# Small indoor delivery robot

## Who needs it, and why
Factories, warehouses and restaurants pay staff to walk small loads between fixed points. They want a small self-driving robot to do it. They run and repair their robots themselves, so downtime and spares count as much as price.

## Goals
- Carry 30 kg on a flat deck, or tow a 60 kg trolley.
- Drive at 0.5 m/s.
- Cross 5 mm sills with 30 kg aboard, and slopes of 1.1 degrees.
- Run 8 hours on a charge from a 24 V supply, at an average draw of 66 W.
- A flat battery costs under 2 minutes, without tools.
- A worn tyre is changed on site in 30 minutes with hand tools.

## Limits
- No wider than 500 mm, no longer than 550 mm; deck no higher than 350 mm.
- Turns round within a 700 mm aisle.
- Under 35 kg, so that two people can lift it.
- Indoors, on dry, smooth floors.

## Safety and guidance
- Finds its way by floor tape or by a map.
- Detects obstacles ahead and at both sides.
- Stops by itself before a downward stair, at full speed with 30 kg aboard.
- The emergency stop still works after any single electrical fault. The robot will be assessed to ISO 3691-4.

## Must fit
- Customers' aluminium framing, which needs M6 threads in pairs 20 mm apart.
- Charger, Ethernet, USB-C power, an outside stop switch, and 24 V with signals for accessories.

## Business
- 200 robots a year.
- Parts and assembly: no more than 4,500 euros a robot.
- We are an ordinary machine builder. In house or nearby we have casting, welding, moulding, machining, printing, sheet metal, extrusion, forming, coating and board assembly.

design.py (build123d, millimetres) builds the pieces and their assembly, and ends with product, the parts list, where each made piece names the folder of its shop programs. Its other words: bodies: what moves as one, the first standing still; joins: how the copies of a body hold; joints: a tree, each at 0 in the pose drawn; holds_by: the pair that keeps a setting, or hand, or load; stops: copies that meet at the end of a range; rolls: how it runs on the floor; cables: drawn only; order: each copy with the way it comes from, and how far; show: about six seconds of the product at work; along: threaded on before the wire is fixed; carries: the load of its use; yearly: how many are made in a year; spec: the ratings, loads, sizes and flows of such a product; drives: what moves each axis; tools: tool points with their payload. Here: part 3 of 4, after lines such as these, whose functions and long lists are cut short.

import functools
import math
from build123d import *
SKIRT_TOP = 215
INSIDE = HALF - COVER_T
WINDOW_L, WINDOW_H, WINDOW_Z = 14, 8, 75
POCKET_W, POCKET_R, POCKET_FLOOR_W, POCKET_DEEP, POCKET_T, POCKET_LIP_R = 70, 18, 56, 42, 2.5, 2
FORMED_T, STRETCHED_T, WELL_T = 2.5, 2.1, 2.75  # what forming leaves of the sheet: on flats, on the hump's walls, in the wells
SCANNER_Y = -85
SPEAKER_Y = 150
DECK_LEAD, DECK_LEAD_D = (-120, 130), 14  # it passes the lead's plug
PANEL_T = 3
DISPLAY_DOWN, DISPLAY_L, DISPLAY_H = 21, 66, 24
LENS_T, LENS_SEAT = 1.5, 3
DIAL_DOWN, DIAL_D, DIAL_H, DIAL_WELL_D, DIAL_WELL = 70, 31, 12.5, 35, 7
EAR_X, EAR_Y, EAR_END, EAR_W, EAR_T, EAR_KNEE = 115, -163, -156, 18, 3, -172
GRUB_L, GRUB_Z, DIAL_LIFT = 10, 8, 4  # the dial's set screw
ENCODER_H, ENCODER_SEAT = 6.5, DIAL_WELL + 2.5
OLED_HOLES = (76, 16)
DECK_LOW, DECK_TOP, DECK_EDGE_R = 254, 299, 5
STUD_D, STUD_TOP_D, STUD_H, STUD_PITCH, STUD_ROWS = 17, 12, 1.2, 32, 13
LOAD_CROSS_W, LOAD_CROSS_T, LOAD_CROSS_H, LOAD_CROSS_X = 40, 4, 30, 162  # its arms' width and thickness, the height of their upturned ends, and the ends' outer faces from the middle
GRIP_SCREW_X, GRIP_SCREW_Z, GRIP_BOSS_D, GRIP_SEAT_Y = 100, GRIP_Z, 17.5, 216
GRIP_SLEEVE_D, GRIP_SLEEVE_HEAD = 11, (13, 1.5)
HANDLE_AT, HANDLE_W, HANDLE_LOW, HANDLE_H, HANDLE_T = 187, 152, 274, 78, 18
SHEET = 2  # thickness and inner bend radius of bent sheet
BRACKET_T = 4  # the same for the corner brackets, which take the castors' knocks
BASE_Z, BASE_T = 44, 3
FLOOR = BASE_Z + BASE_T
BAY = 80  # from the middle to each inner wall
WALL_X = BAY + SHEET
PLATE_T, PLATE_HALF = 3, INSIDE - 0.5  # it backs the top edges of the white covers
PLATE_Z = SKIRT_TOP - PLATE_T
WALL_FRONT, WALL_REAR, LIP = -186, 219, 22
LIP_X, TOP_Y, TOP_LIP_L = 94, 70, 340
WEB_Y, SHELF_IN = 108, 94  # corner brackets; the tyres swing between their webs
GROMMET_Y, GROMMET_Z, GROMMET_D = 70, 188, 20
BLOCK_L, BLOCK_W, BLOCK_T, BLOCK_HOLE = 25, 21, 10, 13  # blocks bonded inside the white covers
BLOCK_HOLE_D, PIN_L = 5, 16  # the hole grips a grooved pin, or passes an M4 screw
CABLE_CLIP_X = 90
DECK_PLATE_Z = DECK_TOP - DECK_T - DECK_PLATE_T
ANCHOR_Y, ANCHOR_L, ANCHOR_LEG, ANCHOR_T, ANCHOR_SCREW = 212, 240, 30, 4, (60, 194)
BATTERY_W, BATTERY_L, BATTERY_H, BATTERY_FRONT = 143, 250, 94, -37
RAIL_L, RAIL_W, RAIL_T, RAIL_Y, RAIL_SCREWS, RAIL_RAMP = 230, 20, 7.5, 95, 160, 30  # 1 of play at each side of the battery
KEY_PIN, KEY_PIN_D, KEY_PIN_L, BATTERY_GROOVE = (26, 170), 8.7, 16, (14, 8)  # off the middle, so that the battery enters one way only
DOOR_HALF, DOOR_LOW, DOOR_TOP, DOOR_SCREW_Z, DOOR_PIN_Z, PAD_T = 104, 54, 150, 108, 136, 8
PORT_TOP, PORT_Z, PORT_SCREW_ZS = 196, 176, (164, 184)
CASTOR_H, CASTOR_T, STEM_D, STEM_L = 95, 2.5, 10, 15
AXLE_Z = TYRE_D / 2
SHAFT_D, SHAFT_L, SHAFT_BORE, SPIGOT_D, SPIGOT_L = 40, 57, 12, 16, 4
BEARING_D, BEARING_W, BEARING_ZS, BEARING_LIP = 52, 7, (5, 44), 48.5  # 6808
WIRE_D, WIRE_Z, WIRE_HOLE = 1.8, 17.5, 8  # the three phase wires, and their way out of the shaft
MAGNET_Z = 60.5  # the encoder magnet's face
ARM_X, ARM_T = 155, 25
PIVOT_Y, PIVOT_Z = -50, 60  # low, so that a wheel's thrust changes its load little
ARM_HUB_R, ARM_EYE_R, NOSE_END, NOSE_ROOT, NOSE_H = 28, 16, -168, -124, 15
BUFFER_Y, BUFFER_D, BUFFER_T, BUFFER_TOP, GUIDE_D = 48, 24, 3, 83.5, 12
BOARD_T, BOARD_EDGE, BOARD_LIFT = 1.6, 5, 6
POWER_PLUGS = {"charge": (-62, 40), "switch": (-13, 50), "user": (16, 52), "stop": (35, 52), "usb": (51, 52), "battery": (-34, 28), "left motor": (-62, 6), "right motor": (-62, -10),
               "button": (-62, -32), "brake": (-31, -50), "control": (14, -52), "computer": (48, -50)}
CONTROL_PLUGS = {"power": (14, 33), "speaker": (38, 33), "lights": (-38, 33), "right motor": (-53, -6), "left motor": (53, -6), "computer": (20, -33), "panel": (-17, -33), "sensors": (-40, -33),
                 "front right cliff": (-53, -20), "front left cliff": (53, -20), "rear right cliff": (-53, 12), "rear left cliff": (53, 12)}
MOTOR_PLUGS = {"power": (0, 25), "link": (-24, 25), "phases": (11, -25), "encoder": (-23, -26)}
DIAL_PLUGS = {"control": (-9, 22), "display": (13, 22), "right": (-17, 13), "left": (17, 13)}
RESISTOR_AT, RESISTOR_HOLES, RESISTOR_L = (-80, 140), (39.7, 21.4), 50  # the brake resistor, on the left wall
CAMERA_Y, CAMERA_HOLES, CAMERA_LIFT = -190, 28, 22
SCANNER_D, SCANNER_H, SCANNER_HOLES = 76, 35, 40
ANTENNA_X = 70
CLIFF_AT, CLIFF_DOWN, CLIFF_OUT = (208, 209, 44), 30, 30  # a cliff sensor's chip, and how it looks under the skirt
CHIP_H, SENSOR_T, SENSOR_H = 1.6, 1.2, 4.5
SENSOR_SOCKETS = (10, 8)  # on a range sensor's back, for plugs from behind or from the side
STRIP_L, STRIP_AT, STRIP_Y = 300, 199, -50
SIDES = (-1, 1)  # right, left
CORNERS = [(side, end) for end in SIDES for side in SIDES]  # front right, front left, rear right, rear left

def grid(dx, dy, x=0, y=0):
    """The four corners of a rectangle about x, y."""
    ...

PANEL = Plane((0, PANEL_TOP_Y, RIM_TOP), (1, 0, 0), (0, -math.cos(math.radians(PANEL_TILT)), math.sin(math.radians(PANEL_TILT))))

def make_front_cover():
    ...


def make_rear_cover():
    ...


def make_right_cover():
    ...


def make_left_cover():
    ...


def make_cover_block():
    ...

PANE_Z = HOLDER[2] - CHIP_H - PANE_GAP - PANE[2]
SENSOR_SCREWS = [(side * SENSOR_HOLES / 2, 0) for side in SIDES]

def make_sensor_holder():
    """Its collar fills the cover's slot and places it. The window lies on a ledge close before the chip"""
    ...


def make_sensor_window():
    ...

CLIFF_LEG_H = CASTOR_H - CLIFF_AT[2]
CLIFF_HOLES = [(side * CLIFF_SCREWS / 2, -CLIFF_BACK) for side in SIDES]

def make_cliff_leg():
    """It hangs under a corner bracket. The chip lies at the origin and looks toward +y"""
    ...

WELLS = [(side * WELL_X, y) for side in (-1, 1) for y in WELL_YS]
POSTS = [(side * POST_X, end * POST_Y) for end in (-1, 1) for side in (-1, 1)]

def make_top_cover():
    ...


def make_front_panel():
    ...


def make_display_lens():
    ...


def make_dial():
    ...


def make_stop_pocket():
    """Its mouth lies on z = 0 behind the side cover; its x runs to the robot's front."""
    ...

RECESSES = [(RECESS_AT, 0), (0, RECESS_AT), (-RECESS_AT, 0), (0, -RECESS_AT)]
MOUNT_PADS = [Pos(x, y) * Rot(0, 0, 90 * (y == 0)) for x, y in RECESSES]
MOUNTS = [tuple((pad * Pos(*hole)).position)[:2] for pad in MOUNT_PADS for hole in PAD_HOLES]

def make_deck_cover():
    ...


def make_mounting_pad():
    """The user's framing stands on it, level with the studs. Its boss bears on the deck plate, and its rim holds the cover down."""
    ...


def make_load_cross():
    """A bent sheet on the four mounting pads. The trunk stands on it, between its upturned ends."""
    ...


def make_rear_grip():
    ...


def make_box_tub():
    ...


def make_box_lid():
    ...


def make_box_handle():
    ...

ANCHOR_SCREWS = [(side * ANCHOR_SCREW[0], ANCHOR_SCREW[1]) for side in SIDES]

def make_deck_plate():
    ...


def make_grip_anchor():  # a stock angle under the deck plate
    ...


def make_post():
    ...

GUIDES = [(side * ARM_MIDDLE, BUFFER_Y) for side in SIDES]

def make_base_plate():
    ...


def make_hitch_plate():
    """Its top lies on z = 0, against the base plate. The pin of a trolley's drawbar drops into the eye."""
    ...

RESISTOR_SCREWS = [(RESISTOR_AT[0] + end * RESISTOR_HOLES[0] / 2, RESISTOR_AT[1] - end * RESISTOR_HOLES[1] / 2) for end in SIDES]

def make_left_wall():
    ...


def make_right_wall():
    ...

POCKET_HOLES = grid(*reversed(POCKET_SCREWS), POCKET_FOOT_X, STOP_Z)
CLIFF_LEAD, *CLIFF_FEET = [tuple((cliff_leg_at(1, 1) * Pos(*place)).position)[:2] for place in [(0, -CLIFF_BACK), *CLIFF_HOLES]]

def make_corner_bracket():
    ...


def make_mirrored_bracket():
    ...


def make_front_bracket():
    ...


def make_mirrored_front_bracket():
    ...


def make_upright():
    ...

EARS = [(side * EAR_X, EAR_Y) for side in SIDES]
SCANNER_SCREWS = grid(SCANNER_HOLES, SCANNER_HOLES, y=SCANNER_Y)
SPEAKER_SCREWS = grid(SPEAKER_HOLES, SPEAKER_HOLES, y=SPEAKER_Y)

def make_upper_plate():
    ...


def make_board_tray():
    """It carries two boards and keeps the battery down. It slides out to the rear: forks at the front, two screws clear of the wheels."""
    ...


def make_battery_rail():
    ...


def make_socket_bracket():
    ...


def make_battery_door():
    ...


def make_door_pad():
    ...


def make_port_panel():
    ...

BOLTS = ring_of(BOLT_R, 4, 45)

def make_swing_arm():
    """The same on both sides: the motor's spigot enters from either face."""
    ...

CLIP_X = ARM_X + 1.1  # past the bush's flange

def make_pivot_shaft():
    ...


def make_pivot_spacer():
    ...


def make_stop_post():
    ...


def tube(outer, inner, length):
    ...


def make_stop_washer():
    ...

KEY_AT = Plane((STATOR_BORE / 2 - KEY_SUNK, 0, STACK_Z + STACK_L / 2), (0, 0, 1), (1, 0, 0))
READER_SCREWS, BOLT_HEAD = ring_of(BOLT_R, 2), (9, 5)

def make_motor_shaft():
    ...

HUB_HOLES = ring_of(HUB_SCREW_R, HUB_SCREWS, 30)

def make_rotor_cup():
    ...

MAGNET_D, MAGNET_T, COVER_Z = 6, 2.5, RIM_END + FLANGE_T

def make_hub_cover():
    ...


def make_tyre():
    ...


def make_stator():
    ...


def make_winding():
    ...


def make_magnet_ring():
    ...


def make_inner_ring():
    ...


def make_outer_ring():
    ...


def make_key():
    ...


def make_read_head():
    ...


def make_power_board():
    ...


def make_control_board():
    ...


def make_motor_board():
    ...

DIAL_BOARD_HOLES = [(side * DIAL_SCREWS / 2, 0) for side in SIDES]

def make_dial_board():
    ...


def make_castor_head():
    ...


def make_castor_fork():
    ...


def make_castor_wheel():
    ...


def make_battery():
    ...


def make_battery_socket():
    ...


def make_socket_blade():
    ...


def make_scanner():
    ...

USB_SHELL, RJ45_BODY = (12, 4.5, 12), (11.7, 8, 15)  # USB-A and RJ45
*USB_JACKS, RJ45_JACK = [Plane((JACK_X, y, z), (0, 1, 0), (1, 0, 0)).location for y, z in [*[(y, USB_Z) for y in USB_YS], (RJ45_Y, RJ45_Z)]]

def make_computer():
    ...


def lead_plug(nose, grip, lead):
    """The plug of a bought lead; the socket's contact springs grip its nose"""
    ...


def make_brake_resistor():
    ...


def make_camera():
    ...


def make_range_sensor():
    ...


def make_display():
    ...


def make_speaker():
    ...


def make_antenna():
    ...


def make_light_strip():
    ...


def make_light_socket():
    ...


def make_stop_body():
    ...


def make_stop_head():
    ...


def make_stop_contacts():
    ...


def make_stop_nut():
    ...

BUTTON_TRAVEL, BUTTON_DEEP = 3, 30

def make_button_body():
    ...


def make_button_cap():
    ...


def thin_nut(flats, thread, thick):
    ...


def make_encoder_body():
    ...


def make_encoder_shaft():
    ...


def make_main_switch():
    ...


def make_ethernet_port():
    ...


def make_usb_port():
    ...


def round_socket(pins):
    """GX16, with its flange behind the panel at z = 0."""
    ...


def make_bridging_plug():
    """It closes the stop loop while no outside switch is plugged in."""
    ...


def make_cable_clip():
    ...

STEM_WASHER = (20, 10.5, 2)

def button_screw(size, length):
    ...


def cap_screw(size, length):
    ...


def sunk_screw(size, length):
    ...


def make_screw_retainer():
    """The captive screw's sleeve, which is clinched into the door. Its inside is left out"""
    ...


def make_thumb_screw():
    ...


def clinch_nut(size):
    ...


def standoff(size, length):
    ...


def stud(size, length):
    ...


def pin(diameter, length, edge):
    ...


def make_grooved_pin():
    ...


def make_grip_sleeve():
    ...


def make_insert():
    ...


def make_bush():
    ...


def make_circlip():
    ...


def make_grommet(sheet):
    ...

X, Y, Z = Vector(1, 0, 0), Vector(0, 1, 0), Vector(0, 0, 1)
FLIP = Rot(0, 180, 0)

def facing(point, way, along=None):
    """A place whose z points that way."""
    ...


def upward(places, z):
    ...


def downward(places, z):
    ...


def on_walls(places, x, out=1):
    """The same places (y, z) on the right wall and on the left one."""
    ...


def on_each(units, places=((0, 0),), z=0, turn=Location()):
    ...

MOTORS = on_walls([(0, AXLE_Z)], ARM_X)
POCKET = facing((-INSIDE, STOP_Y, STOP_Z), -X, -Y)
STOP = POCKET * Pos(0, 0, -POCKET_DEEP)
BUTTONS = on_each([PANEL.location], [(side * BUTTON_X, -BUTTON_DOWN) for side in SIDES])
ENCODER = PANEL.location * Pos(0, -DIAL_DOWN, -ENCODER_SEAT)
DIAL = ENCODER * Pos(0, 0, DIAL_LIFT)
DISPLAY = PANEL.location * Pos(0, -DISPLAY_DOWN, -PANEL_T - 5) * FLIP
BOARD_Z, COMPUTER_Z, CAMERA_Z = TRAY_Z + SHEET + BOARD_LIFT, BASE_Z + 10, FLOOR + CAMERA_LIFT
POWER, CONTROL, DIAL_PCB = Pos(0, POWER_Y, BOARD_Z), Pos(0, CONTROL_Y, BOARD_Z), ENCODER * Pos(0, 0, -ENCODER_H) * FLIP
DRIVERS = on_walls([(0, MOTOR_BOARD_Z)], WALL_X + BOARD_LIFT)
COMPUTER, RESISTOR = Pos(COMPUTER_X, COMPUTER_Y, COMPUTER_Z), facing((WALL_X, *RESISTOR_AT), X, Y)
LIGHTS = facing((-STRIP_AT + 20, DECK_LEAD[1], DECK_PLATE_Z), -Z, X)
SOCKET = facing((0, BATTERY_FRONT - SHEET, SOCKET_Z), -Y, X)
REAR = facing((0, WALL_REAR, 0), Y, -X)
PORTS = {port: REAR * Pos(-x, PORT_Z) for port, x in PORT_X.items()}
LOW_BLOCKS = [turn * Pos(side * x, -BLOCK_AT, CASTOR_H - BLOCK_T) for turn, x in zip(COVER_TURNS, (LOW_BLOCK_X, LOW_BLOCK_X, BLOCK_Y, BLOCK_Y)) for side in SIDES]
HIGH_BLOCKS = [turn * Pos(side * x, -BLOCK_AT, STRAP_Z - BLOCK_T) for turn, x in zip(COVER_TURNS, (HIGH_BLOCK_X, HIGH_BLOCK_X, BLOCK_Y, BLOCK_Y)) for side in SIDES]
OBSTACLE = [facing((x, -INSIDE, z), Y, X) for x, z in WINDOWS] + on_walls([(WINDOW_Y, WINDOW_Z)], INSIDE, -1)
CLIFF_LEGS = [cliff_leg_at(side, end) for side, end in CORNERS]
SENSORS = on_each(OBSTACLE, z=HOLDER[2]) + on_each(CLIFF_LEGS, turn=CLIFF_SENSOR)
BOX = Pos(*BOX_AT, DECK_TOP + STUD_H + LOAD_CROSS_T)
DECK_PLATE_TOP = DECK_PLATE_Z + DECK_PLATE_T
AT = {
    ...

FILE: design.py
    **{name: on_each([REAR], [(side * LIP_X, DOOR_SCREW_Z) for side in SIDES], SHEET) for name in ("Screw retainer", "Thumb screw")},
    "Door pin": [facing((side * LIP_X, WALL_REAR - SHEET, DOOR_PIN_Z), Y) for side in SIDES],
    "Resistor nut": [facing((BAY, y, z), -X) for y, z in RESISTOR_SCREWS],
    "Resistor screw": [facing((WALL_X + 2.5, y, z), X) for y, z in RESISTOR_SCREWS],
    "USB plug": [COMPUTER * jack for jack in USB_JACKS],
    "Swing arm": [facing((x, 0, AXLE_Z), X, Y) for x in (ARM_T - ARM_X, ARM_X)],
    "Pivot bush": [facing((side * x, PIVOT_Y, PIVOT_Z), side * out * X) for side in SIDES for x, out in ((ARM_X, 1), (ARM_X - ARM_T, -1))],
    "Pivot spacer": on_walls([(PIVOT_Y, PIVOT_Z)], WALL_X),
    "Circlip": on_walls([(PIVOT_Y, PIVOT_Z)], CLIP_X),
    "Stop post": upward(GUIDES, FLOOR),
    "Stop post screw": downward(GUIDES, BASE_Z),
    "Stop washer": upward(GUIDES, FLOOR) + downward(GUIDES, BUFFER_TOP),
    **{name: MOTORS for name in ("Motor shaft", "Stator", "Winding", "Magnet ring", "Rotor cup", "Hub cover", "Tyre")},
    "Stator key": [motor * KEY_AT.location for motor in MOTORS],
    **{name: [motor * Pos(0, 0, z) for motor in MOTORS for z in BEARING_ZS] for name in ("Bearing inner ring", "Bearing outer ring")},
    "Read head": on_each(MOTORS, z=SHAFT_L),
    "Read head screw": on_each(MOTORS, READER_SCREWS, SHAFT_L + 1),
    "Encoder magnet": on_each(MOTORS, z=MAGNET_Z),
    "Hub screw": on_each(MOTORS, HUB_HOLES, COVER_Z),
    "Motor bolt": on_each(MOTORS, BOLTS, SHAFT_L - BOLT_HEAD[1]),
    "Pocket insert": [facing((-x, -WEB_Y - BRACKET_T, z), Y) for x, z in POCKET_HOLES],
    "Pocket screw": [facing((-x, -WEB_Y, z), Y) for x, z in POCKET_HOLES],
    "Plate nut": downward(WELLS + EARS, PLATE_Z),
    "Speaker nut": downward(SPEAKER_SCREWS, PLATE_Z),
    "Speaker screw": upward(SPEAKER_SCREWS, SKIRT_TOP + 0.8),
    "Scanner screw": downward(SCANNER_SCREWS, PLATE_Z),
    "Antenna": upward([(side * ANTENNA_X, SPEAKER_Y) for side in SIDES], SKIRT_TOP),
    "Panel screw": upward(EARS, SKIRT_TOP + EAR_T),
    "Top cover screw": upward(WELLS, SKIRT_TOP + WELL_T),
    "Button body": BUTTONS,
    "Button cap": BUTTONS,
    "Button nut": on_each(BUTTONS, z=-PANEL_T, turn=FLIP),
    "Display screw": on_each([DISPLAY], grid(*OLED_HOLES), 1.6),
    "Dial board screw": on_each([DIAL_PCB], DIAL_BOARD_HOLES, BOARD_T),
    "Post": upward(POSTS, SKIRT_TOP),
    "Deck screw": upward(POSTS, DECK_PLATE_TOP),
    "Mounting nut": downward(MOUNTS, DECK_PLATE_Z),
    "Deck nut": downward(RECESSES, DECK_PLATE_Z),
    "Mounting pad": on_each(MOUNT_PADS, z=DECK_TOP + STUD_H),
    "Deck cover screw": upward(RECESSES, DECK_TOP + STUD_H),
    "Load cross screw": upward(MOUNTS, DECK_TOP + STUD_H + LOAD_CROSS_T),
    "Anchor nut": downward(ANCHOR_SCREWS, DECK_PLATE_Z - ANCHOR_T),
    "Anchor screw": upward(ANCHOR_SCREWS, DECK_PLATE_TOP),
    "Grip nut": [facing((side * GRIP_SCREW_X, ANCHOR_Y - ANCHOR_T, GRIP_SCREW_Z), -Y) for side in SIDES],
    "Grip sleeve": [facing((side * GRIP_SCREW_X, ANCHOR_Y, GRIP_SCREW_Z), Y) for side in SIDES],
    "Grip screw": [facing((side * GRIP_SCREW_X, GRIP_SEAT_Y + GRIP_SLEEVE_HEAD[1], GRIP_SCREW_Z), Y) for side in SIDES],
    "Light strip": [facing((0, -STRIP_AT, DECK_PLATE_Z), -Z, X)] + [facing((side * STRIP_AT, STRIP_Y, DECK_PLATE_Z), -Z, Y) for side in SIDES],
    "Cover block": LOW_BLOCKS + HIGH_BLOCKS,
    "Cover pin": on_each(HIGH_BLOCKS, z=BLOCK_T + BRACKET_T + PLATE_T - PIN_L),
    "Cable clip": [facing((side * CABLE_CLIP_X, -INSIDE, WINDOW_Z), Y, X) for side in SIDES],
    "Cover screw": on_each(LOW_BLOCKS, turn=FLIP),
    "Sensor window": on_each(OBSTACLE, z=PANE_Z),
    "Sensor holder": OBSTACLE,
    "Cliff leg": CLIFF_LEGS,
    "Cliff leg screw": on_each(CLIFF_LEGS, CLIFF_HOLES, CLIFF_LEG_H + BRACKET_T),
    "Range sensor": SENSORS,
    "Sensor screw": on_each(SENSORS[:5], SENSOR_SCREWS, SENSOR_T) + on_each(SENSORS[5:], SENSOR_SCREWS, turn=FLIP),
    "Box handle": on_each([BOX], [(side * HANDLE_AT, 0) for side in SIDES], HANDLE_LOW),
}


def placed(name, piece):
    return [at * piece for at in AT[name]]

if __name__ == "__main__":
    assembly = Compound(children=[
        Pos(0, 0, BASE_Z) * make_base_plate(),  # Base plate-1
        Location() * make_right_wall(),  # Right wall-1
        Location() * make_left_wall(),  # Left wall-1
        Location() * make_corner_bracket(),  # Corner bracket-1
        Location() * make_mirrored_bracket(),  # Mirrored bracket-1
        Rot(0, 0, 180) * make_front_bracket(),  # Front bracket-1
        Rot(0, 0, 180) * make_mirrored_front_bracket(),  # Mirrored front bracket-1
        *placed("Upright", make_upright()),  # Upright
        Pos(0, 0, PLATE_Z) * make_upper_plate(),  # Upper plate-1
        Location() * make_board_tray(),  # Board tray-1
        *placed("Battery rail", make_battery_rail()),  # Battery rail
        Location() * make_socket_bracket(),  # Socket bracket-1
        REAR * make_battery_door(),  # Battery door-1
        REAR * Pos(0, DOOR_SCREW_Z - 15, -PAD_T) * make_door_pad(),  # Door pad-1
        REAR * make_port_panel(),  # Port panel-1
        facing((0, PIVOT_Y, PIVOT_Z), X) * make_pivot_shaft(),  # Pivot shaft-1
        *placed("Pivot spacer", make_pivot_spacer()),  # Pivot spacer
        *placed("Swing arm", make_swing_arm()),  # Swing arm
        *placed("Stop post", make_stop_post()),  # Stop post
        *placed("Stop washer", make_stop_washer()),  # Stop washer
        *placed("Motor shaft", make_motor_shaft()),  # Motor shaft
        *placed("Rotor cup", make_rotor_cup()),  # Rotor cup
        *placed("Hub cover", make_hub_cover()),  # Hub cover
        Location() * make_front_cover(),  # Front cover-1
        Rot(0, 0, 180) * make_rear_cover(),  # Rear cover-1
        Pos(-INSIDE, 0, 0) * make_right_cover(),  # Right cover-1
        Pos(INSIDE, 0, 0) * make_left_cover(),  # Left cover-1
        *placed("Cover block", make_cover_block()),  # Cover block
        *placed("Sensor window", make_sensor_window()),  # Sensor window
        *placed("Sensor holder", make_sensor_holder()),  # Sensor holder
        *placed("Cliff leg", make_cliff_leg()),  # Cliff leg
        POCKET * make_stop_pocket(),  # Stop pocket-1
        Location() * make_top_cover(),  # Top cover-1
        Location() * make_front_panel(),  # Front panel-1
        PANEL.location * Pos(0, -DISPLAY_DOWN, -LENS_SEAT) * make_display_lens(),  # Display lens-1
        DIAL * make_dial(),  # Dial-1
        *placed("Post", make_post()),  # Post
        Pos(0, 0, DECK_PLATE_Z) * make_deck_plate(),  # Deck plate-1
        Location() * make_deck_cover(),  # Deck cover-1
        *placed("Mounting pad", make_mounting_pad()),  # Mounting pad
        Pos(0, ANCHOR_Y, DECK_PLATE_Z) * make_grip_anchor(),  # Grip anchor-1
        Location() * make_rear_grip(),  # Rear grip-1
        Pos(0, 0, BASE_Z) * make_hitch_plate(),  # Hitch plate-1
        Pos(0, 0, DECK_TOP + STUD_H) * make_load_cross(),  # Load cross-1
        POWER * make_power_board(),  # Power board-1
        CONTROL * make_control_board(),  # Control board-1
        *placed("Motor board", make_motor_board()),  # Motor board
        DIAL_PCB * make_dial_board(),  # Dial board-1
        *placed("Tyre", make_tyre()),  # Tyre
        *placed("Stator", make_stator()),  # Stator
        *placed("Winding", make_winding()),  # Winding
        *placed("Magnet ring", make_magnet_ring()),  # Magnet ring
        *placed("Bearing inner ring", make_inner_ring()),  # Bearing inner ring
        *placed("Bearing outer ring", make_outer_ring()),  # Bearing outer ring
        *placed("Stator key", make_key()),  # Stator key
        *placed("Read head", make_read_head()),  # Read head
        *placed("Encoder magnet", pin(MAGNET_D, MAGNET_T, 0.15)),  # Encoder magnet
        *placed("Pivot bush", make_bush()),  # Pivot bush
        *placed("Circlip", make_circlip()),  # Circlip
        *placed("Castor head", make_castor_head()),  # Castor head
        *placed("Castor fork", make_castor_fork()),  # Castor fork
        *placed("Castor wheel", make_castor_wheel()),  # Castor wheel
        Pos(0, BATTERY_FRONT, FLOOR + RAIL_T) * make_battery(),  # Battery-1
        SOCKET * make_battery_socket(),  # Battery socket-1
        *placed("Socket blade", make_socket_blade()),  # Socket blade
        COMPUTER * make_computer(),  # Computer-1
        *placed("USB plug", lead_plug(USB_SHELL, (16, 8), 4)),  # USB plug
        COMPUTER * RJ45_JACK * lead_plug(RJ45_BODY, (14, 10), 5),  # Ethernet plug-1
        RESISTOR * make_brake_resistor(),  # Brake resistor-1
        Pos(0, CAMERA_Y, CAMERA_Z) * make_camera(),  # Camera-1
        Pos(0, SCANNER_Y, SKIRT_TOP) * make_scanner(),  # Scanner-1
        *placed("Range sensor", make_range_sensor()),  # Range sensor
        Pos(0, SPEAKER_Y, SKIRT_TOP) * make_speaker(),  # Speaker-1
        *placed("Antenna", make_antenna()),  # Antenna
        *placed("Light strip", make_light_strip()),  # Light strip
        LIGHTS * make_light_socket(),  # Light socket-1
        DISPLAY * make_display(),  # Display-1
        *placed("Button body", make_button_body()),  # Button body
        *placed("Button cap", make_button_cap()),  # Button cap
        *placed("Button nut", thin_nut(25, 22, 3)),  # Button nut
        ENCODER * make_encoder_body(),  # Encoder body-1
        ENCODER * make_encoder_shaft(),  # Encoder shaft-1
        ENCODER * Pos(0, 0, ENCODER_SEAT - DIAL_WELL) * thin_nut(10, 7, 2),  # Encoder nut-1
        STOP * make_stop_body(),  # Stop body-1
        STOP * make_stop_head(),  # Stop head-1
        STOP * Pos(0, 0, -POCKET_T) * FLIP * make_stop_nut(),  # Stop nut-1
        STOP * Rot(0, 0, 90) * make_stop_contacts(),  # Stop contacts-1
        PORTS["switch"] * Pos(0, 0, SHEET) * make_main_switch(),  # Main switch-1
        PORTS["ethernet"] * Pos(0, 0, SHEET) * make_ethernet_port(),  # Ethernet port-1
        PORTS["usb"] * Pos(0, 0, SHEET) * make_usb_port(),  # USB port-1
        PORTS["user"] * round_socket(7),  # User socket-1
        PORTS["stop"] * round_socket(3),  # Stop socket-1
        PORTS["charge"] * round_socket(2),  # Charge inlet-1
        *placed("Socket nut", thin_nut(18, 16, 2)),  # Socket nut
        Pos(*DECK_LEAD, SKIRT_TOP) * make_grommet(PLATE_T),  # Plate grommet-1
        *placed("Grommet", make_grommet(SHEET)),  # Grommet
        *placed("Screw retainer", make_screw_retainer()),  # Screw retainer
        *placed("Thumb screw", make_thumb_screw()),  # Thumb screw
        BOX * make_box_tub(),  # Box tub-1
        BOX * make_box_lid(),  # Box lid-1
        *placed("Box handle", make_box_handle()),  # Box handle
        *placed("Foot screw", button_screw(5, 8)),  # Foot screw
        *placed("Hitch screw", button_screw(5, 12)),  # Hitch screw
        *placed("Bracket screw", button_screw(5, 10)),  # Bracket screw
        *placed("Plate screw", button_screw(5, 8)),  # Plate screw
        *placed("Upright foot screw", button_screw(6, 16)),  # Upright foot screw
        *placed("Upright head screw", button_screw(6, 16)),  # Upright head screw
        *placed("Socket foot screw", button_screw(4, 8)),  # Socket foot screw
        *placed("Tray screw", button_screw(4, 8)),  # Tray screw
        *placed("Tray board screw", button_screw(3, 6)),  # Tray board screw
        *placed("Motor board screw", button_screw(3, 6)),  # Motor board screw
        *placed("Computer screw", button_screw(2.5, 6)),  # Computer screw
        *placed("Camera screw", button_screw(3, 6)),  # Camera screw
        *placed("Port screw", button_screw(4, 8)),  # Port screw
        *placed("Stop post screw", button_screw(6, 12)),  # Stop post screw
        *placed("Resistor screw", button_screw(3, 8)),  # Resistor screw
        *placed("Hub screw", button_screw(3, 10)),  # Hub screw
        *placed("Pocket screw", button_screw(4, 10)),  # Pocket screw
        *placed("Speaker screw", button_screw(3, 6)),  # Speaker screw
        *placed("Scanner screw", button_screw(3, 8)),  # Scanner screw
        *placed("Panel screw", button_screw(4, 10)),  # Panel screw
        *placed("Deck cover screw", sunk_screw(4, 12)),  # Deck cover screw
        *placed("Cover screw", button_screw(4, 16)),  # Cover screw
        *placed("Top cover screw", button_screw(4, 8)),  # Top cover screw
        *placed("Rail screw", sunk_screw(4, 12)),  # Rail screw
        *placed("Anchor screw", sunk_screw(5, 12)),  # Anchor screw
        *placed("Deck screw", sunk_screw(6, 20)),  # Deck screw
        *placed("Load cross screw", sunk_screw(6, 20)),  # Load cross screw
        *placed("Post stud", stud(6, 16)),  # Post stud
        *placed("Tray stud", stud(4, 8)),  # Tray stud
        *placed("Door pin", stud(4, 8)),  # Door pin
        *placed("Socket stud", stud(3, 10)),  # Socket stud
        *placed("Socket stud nut", thin_nut(5.5, 3, 2.4)),  # Socket stud nut
        *placed("Motor bolt", cap_screw(5, 65)),  # Motor bolt
        *placed("Grip screw", cap_screw(6, 16)),  # Grip screw
        *placed("Read head screw", cap_screw(2, 5)),  # Read head screw
        *placed("Display screw", button_screw(2.2, 6.5)),  # Display screw
        *placed("Sensor screw", button_screw(2.2, 6.5)),  # Sensor screw
        *placed("Cliff leg screw", button_screw(2.9, 9.5)),  # Cliff leg screw
        *placed("Dial board screw", button_screw(2.9, 9.5)),  # Dial board screw
        *placed("Base nut", clinch_nut(4)),  # Base nut
        *placed("Rail nut", clinch_nut(4)),  # Rail nut
        *placed("Foot nut", clinch_nut(5)),  # Foot nut
        *placed("Hitch nut", clinch_nut(5)),  # Hitch nut
        *placed("Bracket nut", clinch_nut(5)),  # Bracket nut
        *placed("Wall top nut", clinch_nut(5)),  # Wall top nut
        *placed("Rear nut", clinch_nut(4)),  # Rear nut
        *placed("Castor nut", thin_nut(16, STEM_D, 8.4)),  # Castor nut
        *placed("Resistor nut", clinch_nut(3)),  # Resistor nut
        *placed("Cover nut", clinch_nut(4)),  # Cover nut
        *placed("Tray nut", clinch_nut(4)),  # Tray nut
        *placed("Plate nut", clinch_nut(4)),  # Plate nut
        *placed("Speaker nut", clinch_nut(3)),  # Speaker nut
        *placed("Mounting nut", clinch_nut(6)),  # Mounting nut
        *placed("Deck nut", clinch_nut(4)),  # Deck nut
        *placed("Anchor nut", clinch_nut(5)),  # Anchor nut
        *placed("Grip nut", clinch_nut(6)),  # Grip nut
        *placed("Wall standoff", standoff(3, 8)),  # Wall standoff
        *placed("Tray standoff", standoff(3, 8)),  # Tray standoff
        *placed("Computer standoff", standoff(2.5, 10)),  # Computer standoff
        *placed("Camera standoff", standoff(3, 25)),  # Camera standoff
        Pos(*KEY_PIN, BASE_Z) * tube(KEY_PIN_D, 6, KEY_PIN_L),  # Key pin-1
        *placed("Castor washer", tube(*STEM_WASHER)),  # Castor washer
        *placed("Grip sleeve", make_grip_sleeve()),  # Grip sleeve
        *placed("Pocket insert", make_insert()),  # Pocket insert
        *placed("Cover pin", make_grooved_pin()),  # Cover pin
        DIAL * facing((0, 1.5, GRUB_Z), Y) * pin(3, GRUB_L, 0.4),  # Dial screw-1
        PORTS["stop"] * make_bridging_plug(),  # Bridging plug-1
        *placed("Cable clip", make_cable_clip()),  # Cable clip
    ])


# ---------------------------------------------------------------- the product


def copies(name, share=0, of=1):
    """The names of a piece's copies, or of one of several equal shares of them (a side, a corner)."""
    count = len(AT.get(name, [None])) // of
    return [f"{name}-{share * count + k + 1}" for k in range(count)]


def shares(share, of, *names):
    return [copy for name in names for copy in copies(name, share, of)]


def put(names, way=None, travel=20, back=False):
    """Steps that bring these copies in: from a given way, or each along its own axis."""
    steps = {}
    for copy in copies(names) if isinstance(names, str) else names:
        name, _, number = copy.rpartition("-")
        own = Plane(AT[name][int(number) - 1]).z_dir if way is None else Vector(way)
        steps.setdefault(tuple(round(-v if back else v, 4) + 0 for v in own), []).append(copy)
    return [{"put": together, "from": list(own), "travel": travel} for own, together in steps.items()]


def aside(name, first, steps, way, travel):
    """A group that is built on the bench, and then fitted."""
    return [{"group": name, "steps": [{"put": first}, *steps]}, *put(["@" + name], way, travel)]


def fixed(names, hosts, how):
    """Joins the copies to their hosts, an equal share to each."""
    names = copies(names) if isinstance(names, str) else names
    return [[copy, hosts[k * len(hosts) // len(names)], how] for k, copy in enumerate(names)]


def made(folder, material, finish, **more):
    return {"folder": folder, "material": material, "finish": finish, **more}


def bought(name, material, finish, grams, **more):
    return {"bought": name, "material": material, "finish": finish, "grams": grams, **more}


def thread(male, size, pitch, start, end, at=(0, 0)):
    return {"male": male, "d": size, "pitch": pitch, "from": [*at, start], "to": [*at, end]}


STEEL, ALLOY, SHEET_ALLOY = "mild steel S235", "aluminium 6061-T6", "aluminium 5052-H32"
WHITE, BLACK, FRAME_PAINT = "#f1f0ee plastic", "#0e0f10 plastic", "dark grey paint"
CASTOR = "low swivel castor, 95 high, 75 x 25 rubber wheel, stem M10 x 15, 60 kg"
MOTOR = "frameless outer-rotor torque motor 120 x 22, bore 44, 24 V 100 W, 4 N m, 11 N m peak at 5 A"
BEARING = "thin section bearing 6808-2RS C3 40 x 52 x 7, radial, 3.4 kN"
STOP_BUTTON = "mushroom emergency stop for a 22 mm hole, fluted 40 mm head, twist release, 2 NC"
PUSH_BUTTON = "panel push button 22 mm, momentary, flush, 5 A, lit 5 V"
DIAL_ENCODER = "rotary encoder EC11 with push switch, 20 detents, flatted shaft 6 x 15"
BATTERY_SOCKET = "blind-mate battery socket, 2 poles, 24 V 30 A"
CAPTIVE_SCREW = "captive panel screw M4, self-clinching, knurled knob"
TRUNK = "polypropylene storage trunk 30 l, 400 x 390 x 370"
PIECES = {
    "Base plate": made("base_plate", STEEL, FRAME_PAINT),
    "Right wall": made("right_wall", STEEL, FRAME_PAINT),
    "Left wall": made("left_wall", STEEL, FRAME_PAINT),
    "Corner bracket": made("corner_bracket", SHEET_ALLOY, FRAME_PAINT),
    "Mirrored bracket": made("mirrored_bracket", SHEET_ALLOY, FRAME_PAINT),
    "Front bracket": made("front_bracket", SHEET_ALLOY, FRAME_PAINT),
    "Mirrored front bracket": made("mirrored_front_bracket", SHEET_ALLOY, FRAME_PAINT),
    "Upright": made("upright", ALLOY, "aluminium"),
    "Upper plate": made("upper_plate", SHEET_ALLOY, "black paint"),
    "Board tray": made("board_tray", SHEET_ALLOY, "aluminium"),
    "Battery rail": made("battery_rail", "acetal (POM)", "white plastic"),
    "Socket bracket": made("socket_bracket", STEEL, FRAME_PAINT),
    "Battery door": made("battery_door", STEEL, "#f1f0ee paint"),
    "Door pad": made("door_pad", "foam", "black foam"),
    "Port panel": made("port_panel", STEEL, "#f1f0ee paint"),
    "Pivot shaft": made("pivot_shaft", "steel C45", "blackened steel"),
    "Pivot spacer": made("pivot_spacer", ALLOY, "aluminium"),
    "Swing arm": made("swing_arm", ALLOY, "aluminium"),
    "Stop post": made("stop_post", "free-cutting steel 11SMnPb30", "zinc steel"),
    "Stop washer": made("stop_washer", "rubber", "black rubber"),
    "Motor shaft": made("motor_shaft", "steel C45", "bright steel"),
    "Rotor cup": made("rotor_cup", ALLOY, "aluminium"),
    "Hub cover": made("hub_cover", ALLOY, "aluminium"),
    "Front cover": made("front_cover", "ABS", WHITE),
    "Rear cover": made("rear_cover", "ABS", WHITE),
    "Right cover": made("right_cover", "ABS", WHITE),
    "Left cover": made("left_cover", "ABS", WHITE),
    "Cover block": made("cover_block", "ABS", WHITE),
    "Sensor window": made("sensor_window", "acrylic", BLACK),
    "Sensor holder": made("sensor_holder", "PA12", BLACK),
    "Cliff leg": made("cliff_leg", "PA12", BLACK),
    "Stop pocket": made("stop_pocket", "PA12", "#f1f0ee paint"),
    "Top cover": made("top_cover", "ABS", BLACK),
    "Front panel": made("front_panel", "PC-ABS", BLACK),
    "Display lens": made("display_lens", "acrylic", "clear"),
    "Dial": made("dial", "PA12", BLACK),
    "Post": made("post", ALLOY, "black paint"),
    "Deck plate": made("deck_plate", SHEET_ALLOY, "aluminium"),
    "Deck cover": made("deck_cover", "ABS", WHITE),
    "Mounting pad": made("mounting_pad", ALLOY, "#f1f0ee paint"),
    "Grip anchor": made("grip_anchor", "aluminium 6063-T6", "aluminium"),
    "Rear grip": made("rear_grip", "ABS", WHITE),
    "Hitch plate": made("hitch_plate", STEEL, FRAME_PAINT),
    "Load cross": made("load_cross", SHEET_ALLOY, "aluminium"),
    "Power board": made("power_board", "FR4", "green"),
    "Control board": made("control_board", "FR4", "green"),
    "Motor board": made("motor_board", "FR4", "green"),
    "Dial board": made("dial_board", "FR4", "green"),
    "Tyre": bought("solid honeycomb tyre 200 x 50", "rubber", "#1c1c1c rubber", 740),
    "Stator": bought(MOTOR, "electrical steel", "grey steel", 870),
    "Winding": bought(MOTOR, "copper", "copper", 330),
    "Magnet ring": bought(MOTOR, "steel and NdFeB", "nickel", 340),
    "Bearing inner ring": bought(BEARING, "bearing steel", "ground steel", 13),
    "Bearing outer ring": bought(BEARING, "bearing steel", "ground steel", 19),
    "Stator key": bought("parallel key DIN6885 A 5 x 5 x 16, steel C45", "steel C45", "bright steel", 3),
    "Read head": bought("magnetic rotary encoder module, 14 bit, 3.3 V 15 mA", "FR4", "green", 1),
    "Encoder magnet": {"bought": "MAGNET 6x2.5"},
    "Pivot bush": bought("flanged plain bush 16 x 18 x 12, flange 24, plastic", "filled pa6 with solid lubricant", "dark grey plastic", 1.2),
    "Circlip": bought("shaft circlip DIN 471 16 x 1, groove 15.2 x 1.1", "spring steel", "blackened spring steel", 0.8),
    "Castor head": bought(CASTOR, "zinc steel", "zinc steel", 85, threads=[thread(True, STEM_D, 1.5, 0, STEM_L)]),
    "Castor fork": bought(CASTOR, "zinc steel", "black paint", 180),
    "Castor wheel": bought(CASTOR, "rubber", "#262626 rubber", 92),
    "Battery": bought("lithium-ion battery cartridge 24 V 30 Ah 720 Wh, keyed, with protection board and thermistor", "cells in a PC-ABS V0 case", "dark grey plastic", 3800),
    "Battery socket": bought(BATTERY_SOCKET, "pa66", "black plastic", 15),
    "Socket blade": bought(BATTERY_SOCKET, "brass", "silver", 5),
    "Computer": bought("single-board computer 85 x 56 with heat sink, 5 V 6 W", "FR4", "green", 70),
    "USB plug": bought("USB-A plug at the end of a device's own 4 mm lead, 2 A", "pvc", "black plastic", 6),
    "Ethernet plug": bought("RJ45 plug with a boot, moulded on a 5 mm patch cable", "pvc", "blue plastic", 5),
    "Brake resistor": bought("wirewound power resistor in an aluminium housing, 1 ohm, rated 50 W", "aluminium", "gold", 30),
    "Camera": bought("USB camera module 36 x 36 with M12 lens, 5 V 1 W", "FR4", "black plastic", 18),
    "Scanner": bought("2D laser scanner, 360 degrees, enclosed, USB 5 V 2 W", "pc", "black plastic", 150,
                      threads=[thread(False, 3, 0.5, 0, 7, at) for at in grid(SCANNER_HOLES, SCANNER_HOLES)]),
    "Range sensor": bought("time-of-flight range sensor module, I2C with a stored address, 5 V 20 mA", "FR4", "black plastic", 1.5),
    "Speaker": bought("miniature loudspeaker with a square flange 40 x 40, 8 ohm, 3 W", "zinc steel", "zinc steel", 44),
    "Antenna": bought("self-adhesive puck antenna, 2.4 and 5 GHz", "abs", "black plastic", 15),
    "Light strip": bought("self-adhesive RGB LED strip, 300 long, 9 LEDs, 5 V 1 W", "polyimide", "#20e070 plastic", 6),
    "Light socket": bought("self-adhesive keyed socket, 3 poles, 3 A", "pa66", "black plastic", 1.5),
    "Display": bought("OLED display module 2.23 in, 128 x 32, I2C, 5 V 0.3 W", "glass on FR4", "#39446b plastic", 14),
    "Button body": bought(PUSH_BUTTON, "stainless steel 304", "stainless steel", 29, threads=[thread(True, 22, 1, 0, -16)]),
    "Button cap": bought(PUSH_BUTTON, "stainless steel 304", "stainless steel", 5),
    "Button nut": bought(PUSH_BUTTON, "nickel brass", "nickel", 5, threads=[thread(False, 22, 1, 0, 3)]),
    "Encoder body": bought(DIAL_ENCODER, "zinc steel", "zinc steel", 4.5, threads=[thread(True, 7, 0.75, 0.5, 7)]),
    "Encoder shaft": bought(DIAL_ENCODER, "aluminium", "aluminium", 1),
    "Encoder nut": bought("panel nut M7x0.75", "brass", "nickel", 0.7, threads=[thread(False, 7, 0.75, 0, 2)]),
    "Stop body": bought(STOP_BUTTON, "pa6", "black plastic", 14, threads=[thread(True, 22, 1.5, -13, -0.5)]),
    "Stop head": bought(STOP_BUTTON, "pa6", "#b3262a plastic", 14),
    "Stop nut": bought(STOP_BUTTON, "pa6", "grey plastic", 4, threads=[thread(False, 22, 1.5, 0, 6)]),
    "Stop contacts": bought(STOP_BUTTON, "pa6", "grey plastic", 28),
    "Main switch": bought("rectangular rocker switch 31 x 25, cut-out 28.5 x 22, 2-pole, 16 A", "pa66", "black plastic", 14),
    "Ethernet port": bought("snap-in RJ45 coupler", "abs", "black plastic", 8),
    "USB port": bought("snap-in USB-C power socket, 5 V 3 A", "abs", "black plastic", 2),
    "User socket": bought("GX aviation connector, 16 mm panel socket, 7 pins, 5 A", "zinc alloy", "nickel", 12, threads=[thread(True, 16, 1, 0, 11)]),
    "Stop socket": bought("GX aviation connector, 16 mm panel socket, 3 pins, 5 A", "zinc alloy", "nickel", 12, threads=[thread(True, 16, 1, 0, 11)]),
    "Charge inlet": bought("GX aviation connector, 16 mm panel socket, 2 pins, 5 A", "zinc alloy", "nickel", 12, threads=[thread(True, 16, 1, 0, 11)]),
    "Socket nut": bought("panel nut M16x1", "brass", "nickel", 1.4, threads=[thread(False, 16, 1, 0, 2)]),
    "Plate grommet": bought("open rubber grommet with a narrow rim, hole 20, bore 15, for 3 mm sheet", "rubber", "black rubber", 2),
    "Grommet": bought("open rubber grommet with a narrow rim, hole 20, bore 15, for 2 mm sheet", "rubber", "black rubber", 2),
    "Screw retainer": bought(CAPTIVE_SCREW, "steel", "nickel", 3),
    "Thumb screw": bought(CAPTIVE_SCREW, "steel", "nickel", 8, threads=[thread(True, 4, 0.7, -2, -8)]),
    "Box tub": bought(TRUNK, "pp", "#dcdcd2 plastic", 1090, prop=True),
    "Box lid": bought(TRUNK, "pp", "#e4e2d8 plastic", 520, prop=True),
    "Box handle": bought(TRUNK, "pp", "#26221f plastic", 45, prop=True),
    "Foot screw": {"bought": "ISO7380 M5x8"},
    "Hitch screw": {"bought": "ISO7380 M5x12"},
    "Bracket screw": {"bought": "ISO7380 M5x10"},
    "Plate screw": {"bought": "ISO7380 M5x8"},
    "Upright foot screw": {"bought": "ISO7380 M6x16"},
    "Upright head screw": {"bought": "ISO7380 M6x16"},
    "Socket foot screw": {"bought": "ISO7380 M4x8"},
    "Tray screw": {"bought": "ISO7380 M4x8"},
    "Tray board screw": {"bought": "ISO7380 M3x6"},
    "Motor board screw": {"bought": "ISO7380 M3x6"},
    "Computer screw": {"bought": "ISO7380 M2.5x6"},
    "Camera screw": {"bought": "ISO7380 M3x6"},
    "Port screw": {"bought": "ISO7380 M4x8"},
    "Stop post screw": {"bought": "ISO7380 M6x12"},
    "Resistor screw": {"bought": "ISO7380 M3x8"},
    "Hub screw": {"bought": "ISO7380 M3x10"},
    "Pocket screw": {"bought": "ISO7380 M4x10"},
    "Speaker screw": {"bought": "ISO7380 M3x6"},
    "Scanner screw": {"bought": "ISO7380 M3x8"},
    "Panel screw": {"bought": "ISO7380 M4x10"},
    "Deck cover screw": {"bought": "ISO10642 M4x12", "finish": "stainless steel"},
    "Cover screw": {"bought": "ISO7380 M4x16"},
    "Top cover screw": {"bought": "ISO7380 M4x8", "finish": "blackened steel"},
    "Rail screw": {"bought": "ISO10642 M4x12"},
    "Anchor screw": {"bought": "ISO10642 M5x12"},
    "Deck screw": {"bought": "ISO10642 M6x20"},
    "Load cross screw": {"bought": "ISO10642 M6x20"},
    "Post stud": {"bought": "STUD M6x16"},
    "Tray stud": {"bought": "STUD M4x8"},
    "Door pin": {"bought": "STUD M4x8"},
    "Socket stud": {"bought": "STUD M3x10"},
    "Socket stud nut": {"bought": "ISO4032 M3"},
    "Motor bolt": {"bought": "ISO4762 M5x65"},
    "Grip screw": {"bought": "ISO4762 M6x16"},
    "Read head screw": {"bought": "ISO4762 M2x5"},
    "Display screw": {"bought": "TAPPING 2.2x6.5"},
    "Sensor screw": {"bought": "TAPPING 2.2x6.5"},
    "Cliff leg screw": {"bought": "TAPPING 2.9x9.5"},
    "Dial board screw": {"bought": "TAPPING 2.9x9.5"},
    "Base nut": {"bought": "CLINCH M4"},
    "Rail nut": {"bought": "CLINCH M4"},
    "Foot nut": {"bought": "CLINCH M5"},
    "Hitch nut": {"bought": "CLINCH M5"},
    "Bracket nut": {"bought": "CLINCH M5"},
    "Wall top nut": {"bought": "CLINCH M5"},
    "Rear nut": {"bought": "CLINCH M4"},
    "Castor nut": {"bought": "ISO4032 M10"},
    "Resistor nut": {"bought": "CLINCH M3"},
    "Cover nut": {"bought": "CLINCH M4"},
    "Tray nut": {"bought": "CLINCH M4"},
    "Plate nut": {"bought": "CLINCH M4"},
    "Speaker nut": {"bought": "CLINCH M3"},
    "Mounting nut": {"bought": "CLINCH M6"},
    "Deck nut": {"bought": "CLINCH M4"},
    "Anchor nut": {"bought": "CLINCH M5"},
    "Grip nut": {"bought": "CLINCH M6"},
    "Wall standoff": {"bought": "STANDOFF M3x8"},
    "Tray standoff": {"bought": "STANDOFF M3x8"},
    "Computer standoff": {"bought": "STANDOFF M2.5x10"},
    "Camera standoff": {"bought": "STANDOFF M3x25"},
    "Key pin": {"bought": "STANDOFF M6x16"},
    "Castor washer": {"bought": "ISO7089 M10"},
    "Grip sleeve": bought("headed compression limiter for M6, 11 x 6.6 x 4, head 13 x 1.5", "steel", "zinc steel", 3),
    "Pocket insert": {"bought": "INSERT M4x6"},
    "Cover pin": bought("grooved pin ISO 8745 5 x 16, grooved over half its length", "steel", "zinc steel", 2.4),
    "Dial screw": bought("set screw M3 x 10, flat point, which forms its thread in the nylon", "steel", "blackened steel", 0.4, threads=[thread(True, 3, -0.5, 0, GRUB_L)]),
    "Bridging plug": bought("GX aviation connector, 16 mm blind plug, 3 pins, all linked", "zinc alloy", "nickel", 9, threads=[thread(False, 16, 1, 5.5, 11.5)]),
    "Cable clip": bought("self-adhesive cable clip for a 3 mm cable", "pa66", "white plastic", 0.6),
}

HANDS = ("right", "left")
WALLS = ["Right wall-1", "Left wall-1"]
BRACKETS = ["Front bracket-1", "Mirrored front bracket-1", "Mirrored bracket-1", "Corner bracket-1"]
COVERS = ["Front cover-1", "Rear cover-1", "Right cover-1", "Left cover-1"]
CORNER_NAMES = [f"{end} {hand}" for end in ("front", "rear") for hand in HANDS]
CASTOR_NAMES = [f"{corner} castor" for corner in CORNER_NAMES]
ON_ARM = ("Swing arm", "Pivot bush", "Motor shaft", "Stator", "Winding", "Stator key", "Bearing inner ring", "Read head", "Read head screw", "Motor bolt")
ON_WHEEL = ("Rotor cup", "Magnet ring", "Tyre", "Hub cover", "Hub screw", "Bearing outer ring", "Encoder magnet")
SENSOR_HOSTS = 3 * COVERS[:1] + COVERS[2:]
COVER_SENSORS = [(0, 1, 2), (), (3,), (4,)]


def sensor_steps(k, back=False):
    return put(copies("Range sensor", k, len(SENSORS)), back=back) + put(copies("Sensor screw", k, len(SENSORS)))


def castor_steps(k):
    return put(shares(k, 4, "Castor head", "Castor fork", "Castor wheel"), -Z, 30)


def wall_steps(k):
    resistor = [*put("Resistor nut", travel=10), *put("Brake resistor", X), *put("Resistor screw")]
    return aside(f"{HANDS[k]} wall", [WALLS[k]], [
        *put(shares(k, 2, "Foot nut", "Bracket nut", "Wall top nut", "Rear nut", "Rail nut", "Grommet"), travel=10), *put(shares(k, 2, "Wall standoff", "Tray stud", "Door pin"), back=True),
        *put(copies("Battery rail", 2 + k, 4)), *put(copies("Rail screw", 2 + k, 4)), *put(copies("Motor board", k, 2)), *put(copies("Motor board screw", k, 2)), *resistor * k], Z, 180)


def corner_steps(k):
    """A front bracket is lowered over the nose of its swing arm."""
    side, end = CORNERS[k]
    steps = [*put(copies("Cover nut", k, 4), travel=10), *aside(f"cliff sensor {k + 1}", copies("Cliff leg", k, 4), sensor_steps(5 + k, back=True), -Z, 20), *put(copies("Cliff leg screw", k, 4)),
             *put(copies("Upright", k, 4), end * Y, 30), *put(copies("Upright foot screw", k, 4))]
    if end > 0:
        steps += castor_steps(k) + put(copies("Castor washer", k - 2, 2)) + put(copies("Castor nut", k - 2, 2))
    return [{"group": f"corner {k + 1}", "steps": [{"put": [BRACKETS[k]]}, *steps]}, {"put": [f"@corner {k + 1}"], "path": [[0, 0, NOSE_H + 2]] * (end < 0) + [[side * 100, 0, 0]]}]


def arm_steps(k):
    """The arm slides onto the pivot shaft with its castor, and with the stop post hanging in its tail."""
    post = aside(f"{HANDS[k]} stop post", copies("Stop post", k, 2), put(copies("Stop washer", 2 + k, 4), -Z, 45), Z, 80)
    return aside(f"{HANDS[k]} arm", copies("Swing arm", k, 2), [*put(copies("Pivot bush", k, 2)), *castor_steps(k), *post, *put(copies("Stop washer", k, 4), -Z)], SIDES[k] * X, 95)


def motor_steps(k):
    """A mandrel through the cup's bearing and the shaft's bore guides the stator into the magnets. The cover comes off with its bearing for a change of tyre."""
    out = SIDES[k] * X
    inner, outer = [shares(2 * k + n, 4, "Bearing inner ring", "Bearing outer ring") for n in (0, 1)]
    one = lambda *names: shares(k, 2, *names)
    core = aside(f"{HANDS[k]} stator", one("Motor shaft"), [*put(one("Stator key")), *put(one("Stator", "Winding"), out, 50), *put(one("Read head")), *put(one("Read head screw"))], out, 70)
    cover = aside(f"{HANDS[k]} hub cover", one("Hub cover"), put(one("Encoder magnet"), -out) + put(outer, -out), out, 30)
    return aside(f"{HANDS[k]} motor", one("Rotor cup"), [
        *put(inner, out, 60), *put(one("Magnet ring"), out, 40), *put(one("Tyre"), out, 60), *core, *cover, *put(one("Hub screw"))], out, 30) + put(one("Motor bolt"), travel=80)


def cover_steps(k):
    """A cover is offered up low, lifted so that its pins enter the upper plate, and screwed from below."""
    out = (-Y, Y, -X, X)[k]
    steps = [*put(copies("Cover block", k, 8) + copies("Cover block", 4 + k, 8), -out), *put(copies("Cover pin", k, 4))]
    steps += put("Cable clip") if k == 0 else []
    for n in COVER_SENSORS[k]:
        steps += put(copies("Sensor holder", n, 5)) + put(copies("Sensor window", n, 5)) + sensor_steps(n)
    return [{"group": f"cover {k + 1}", "steps": [{"put": [COVERS[k]]}, *steps]}, {"put": [f"@cover {k + 1}"], "path": [[0, 0, -BRACKET_T - PLATE_T - 0.5], list(60 * out)]}, *put(copies("Cover screw", k, 4))]


ORDER = [
    {"put": ["Base plate-1"]},
    *put(copies("Computer standoff") + copies("Camera standoff"), back=True, travel=30), *put("Key pin", -Z), *put("Base nut"), *put("Hitch nut"),
    *put(copies("Battery rail", 0, 2)), *put(copies("Rail screw", 0, 2)),
    *put("Computer", Z), *put("Computer screw"), *put([*copies("USB plug"), "Ethernet plug-1"], X), *put("Camera", Z), *put("Camera screw"),
    *aside("battery socket", ["Socket bracket-1"], [*put("Socket stud", back=True), *put(["Battery socket-1", *copies("Socket blade")], -Y, 30), *put("Socket stud nut")], Z, 20), *put("Socket foot screw"),
    *wall_steps(0), *wall_steps(1), *put("Foot screw"),
    *put("Pivot shaft", X, 330), *put("Pivot spacer", travel=140), *arm_steps(0), *arm_steps(1), *put("Circlip", travel=70), *put("Stop post screw"),
    *[step for k in range(4) for step in corner_steps(k)], *put("Bracket screw"),
    *aside("stop button", ["Stop pocket-1"], [*put("Pocket insert"), *put(["Stop body-1", "Stop head-1"], -X, 70), *put("Stop nut", X), *put("Stop contacts", X)], -X, 100), *put("Pocket screw"),
    *aside("board tray", ["Board tray-1"], [*put("Tray nut"), *put("Tray standoff", back=True), *put(["Power board-1", "Control board-1"], Z), *put("Tray board screw")], Y, 290), *put("Tray screw"),
    *motor_steps(0), *motor_steps(1),
    *aside("ports", ["Port panel-1"], [*put(["Main switch-1", "Ethernet port-1", "USB port-1"], Y, 35), *put(["User socket-1", "Stop socket-1", "Charge inlet-1"], -Y), *put("Socket nut")], Y, 40), *put("Port screw"),
    *aside("upper plate", ["Upper plate-1"], [*put(copies("Plate nut") + copies("Speaker nut")), *put("Post stud", back=True), *put("Plate grommet", Z), *put(["Scanner-1", "Speaker-1", *copies("Antenna")], Z, 25), *put(copies("Scanner screw") + copies("Speaker screw"))], Z, 30),
    *put(copies("Plate screw") + copies("Upright head screw")),
    *aside("front panel", ["Front panel-1"], [
        *put("Display lens", PANEL.z_dir), *put("Display", -PANEL.z_dir), *put("Display screw"), *put(copies("Button body") + copies("Button cap"), travel=40), *put("Button nut", travel=35),
        {"group": "dial board", "steps": [{"put": ["Dial board-1"]}, *put(["Encoder body-1", "Encoder shaft-1"], PANEL.z_dir)]},
        {"put": ["@dial board"], "path": [list(-15.5 * PANEL.z_dir), [0, 40, 0]]}, *put("Dial board screw"),
        *put("Encoder nut", PANEL.z_dir), *put("Dial", PANEL.z_dir), *put("Dial screw", PANEL.y_dir)], -Y, 80), *put("Panel screw"),
    *put("Top cover", Z, 50), *put("Top cover screw"), *put("Post", travel=50),
    *aside("deck plate", ["Deck plate-1"], [
        *put(copies("Mounting nut") + copies("Deck nut") + copies("Light strip")), *put("Light socket", -Z),
        *aside("grip anchor", ["Grip anchor-1"], put(copies("Anchor nut") + copies("Grip nut"), travel=10), -Z, 20), *put("Anchor screw")], Z, 30), *put("Deck screw"),
    *put("Deck cover", Z, 60), *put("Mounting pad"), *put("Deck cover screw"), *put("Rear grip", Y), *put("Grip sleeve", travel=60), *put("Grip screw", travel=70),
    *[step for k in range(4) for step in cover_steps(k)],
    *put("Hitch plate", -Z), *put("Hitch screw"),
    *put("Battery", Y, 270), *aside("battery door", ["Battery door-1"], put("Door pad", -Y) + put(copies("Screw retainer") + copies("Thumb screw")), Y, 20), *put("Bridging plug", Y),
    *put("Load cross", Z), *put("Load cross screw"),
    *put(["Box tub-1", "Box lid-1", *copies("Box handle")], Z, 30),
]


def cable(d, finish, start, *between):
    """A cable from plug to plug. A plug is (point, the way out of it); between them lie points, or (point, direction), or (point, direction, body)."""
    *between, end = between
    stations = [start, *[p if len(p) == 2 or isinstance(p[2], str) else (p, None) for p in between], (end[0], -Vector(end[1]), *end[2:])]
    through = []
    for k, (point, way, *body) in enumerate(stations):
        if way is None:
            way = (Vector(stations[k + 1][0]) - Vector(point)).normalized() + (Vector(point) - Vector(stations[k - 1][0])).normalized()
        through.append([body[0] if body else "frame", [round(v, 1) for v in Vector(point)], [round(v, 3) for v in Vector(way).normalized()]])
    return {"d": d, "finish": finish + " plastic", "through": through}


def plug(unit, place=(0, 0), z=BOARD_T, way=1):
    at = Plane(unit * Pos(*place, z))
    return at.origin, way * at.z_dir


def power(name):
    return plug(POWER, POWER_PLUGS[name])


def control(name):
    return plug(CONTROL, CONTROL_PLUGS[name])


def port(name, deep):
    return plug(PORTS[name], z=SHEET - deep, way=-1)


def port_cable(d, finish, name, deep):
    """From the power board, up and back to the port of the same name."""
    start = power(name)
    return cable(d, finish, start, ((start[0].X, start[0].Y + PORT_Z - start[0].Z, PORT_Z), Y), port(name, deep))


def sensor(k, along=0):
    return plug(SENSORS[k], (along, 0), SENSOR_H)

def sensor_top(k, along):
    """A front castor sweeps close behind each outer front sensor, so its leads leave upward."""
    return plug(SENSORS[k], (along, -SENSOR_SOCKETS[1] / 2), (SENSOR_T + SENSOR_H) / 2)[0], Z


def grommet(side, end, dy=0, dz=0):
    return (side * (BAY + 1), end * GROMMET_Y + dy, GROMMET_Z + dz), side * X


def on_computer(place, z):
    return plug(COMPUTER, place, z)


def cliff_cable(k):
    s, end = CORNERS[k]
    down = lambda z: ((s * CLIFF_LEAD[0], end * CLIFF_LEAD[1], z), -Z)
    return cable(3, "grey", control(f"{CORNER_NAMES[k]} cliff"), ((s * 58, end * 52, 192), end * Y), grommet(s, end, end * 2.5, 4), (s * 103, end * 92, 192), (s * 112, end * 150, 188),
                 (s * 152, end * 182, 188), (s * 188, end * 192, 176), down(140), down(CLIFF_AT[2] + 14), sensor(5 + k))


def motor_wires(k):
    """The wires are threaded through the shaft with their crimped contacts, and get their plugs afterwards; these pass the bore of the arm."""
    s, arm = SIDES[k], f"{HANDS[k]} arm"
    driver = lambda name, along=0: plug(DRIVERS[k] * Pos(along, 0), MOTOR_PLUGS[name])
    inside = lambda x, y, z, way: ((MOTORS[k] * Pos(x, y, z)).position, way, arm)
    phases = [cable(WIRE_D, colour, driver("phases", 3.96 * n), (s * 110, s * (5 + 3 * n), 120), inside(2 * n, 3, -ARM_T, s * X), inside(2 * n, 3, WIRE_Z - 6, s * X), inside(2 * n, 9, WIRE_Z, Z),
                    inside(2 * n, 35.5, WIRE_Z + 1, -Z)) for n, colour in zip((-1, 0, 1), ("yellow", "green", "blue"))]
    return [*phases, cable(3, "grey", driver("encoder"), (s * 109, -s * 16, 113), inside(0, -3, -ARM_T, s * X), inside(0, -3, SHAFT_L, -s * X))]


def side_cables(k):
    s, hand = SIDES[k], HANDS[k]
    driver = lambda name: plug(DRIVERS[k], MOTOR_PLUGS[name])
    link = [((56, -44, 183), -Y)] if s > 0 else [((-56, 10, 183), Y), ((-58, 52, 184), Y)]
    feed = [((-40, 112, 186), X), ((44, 74, 186), X)] if s > 0 else [((-62, 103, 170), Z), ((-62, 88, 185), -Y)]
    return [
        cable(4.5, "red", power(f"{hand} motor"), *feed, grommet(s, 1, 1, -3), ((s * 116, 36, 186), -Y), driver("power")),
        cable(3, "blue", control(f"{hand} motor"), *link, grommet(s, -s, s * 3.5, -3), ((s * 106, -s * 45, 185), s * Y), driver("link")),
        *motor_wires(k),
        cable(3, "grey", sensor(1, s * 3), ((s * 16, -200, 78), s * X), *[((s * (CABLE_CLIP_X + x), 3.5 - INSIDE, WINDOW_Z), s * X) for x in (-35, 30)], ((s * 149, -216, 89), s * X), sensor_top(2 * k, -s * 3)),
        cable(3, "grey", sensor_top(2 * k, s * 3), ((s * 175, -210, 89), (s, 0.6, 0)), (s * 190, -190, 80), sensor(3 + k)),
        cable(2.5, "white", plug(DIAL_PCB, DIAL_PLUGS[HANDS[1 - k]]), (s * 30, -160, 160), (s * 50, -148, 178), plug(BUTTONS[k], z=-BUTTON_DEEP, way=-1)),
        cable(1.5, "black", on_computer((-24 + s * 3, 12), BOARD_T), ((-28 + s * 3, -112, 165), Z), ((s * 34, -55, 206), Y), ((s * ANTENNA_X, 128, 196), Y), ((s * ANTENNA_X, SPEAKER_Y, SKIRT_TOP - 8), -Z)),
        cable(2, "white", ((s * (STRIP_AT - 5), -STRIP_AT + 3, DECK_PLATE_Z - 1.2), -s * X), ((s * STRIP_L / 2, -STRIP_AT, DECK_PLATE_Z - 1.2), s * X)),
        cable(2, "red", power("brake"), ((-10, 44 + s * 1.2, 178), X), ((44, 8, 178 + s * 1.2), -Y), ((50, -50, 178 + s * 1.2), -Y), grommet(1, -1, -3, s * 1.2 - 2), ((106, -76 + s * 3, 174), -Z),
              (104, RESISTOR_AT[0] + s * 26, 156), plug(RESISTOR, (s * (RESISTOR_L / 2 + 7), 0), 8.5)),
    ]
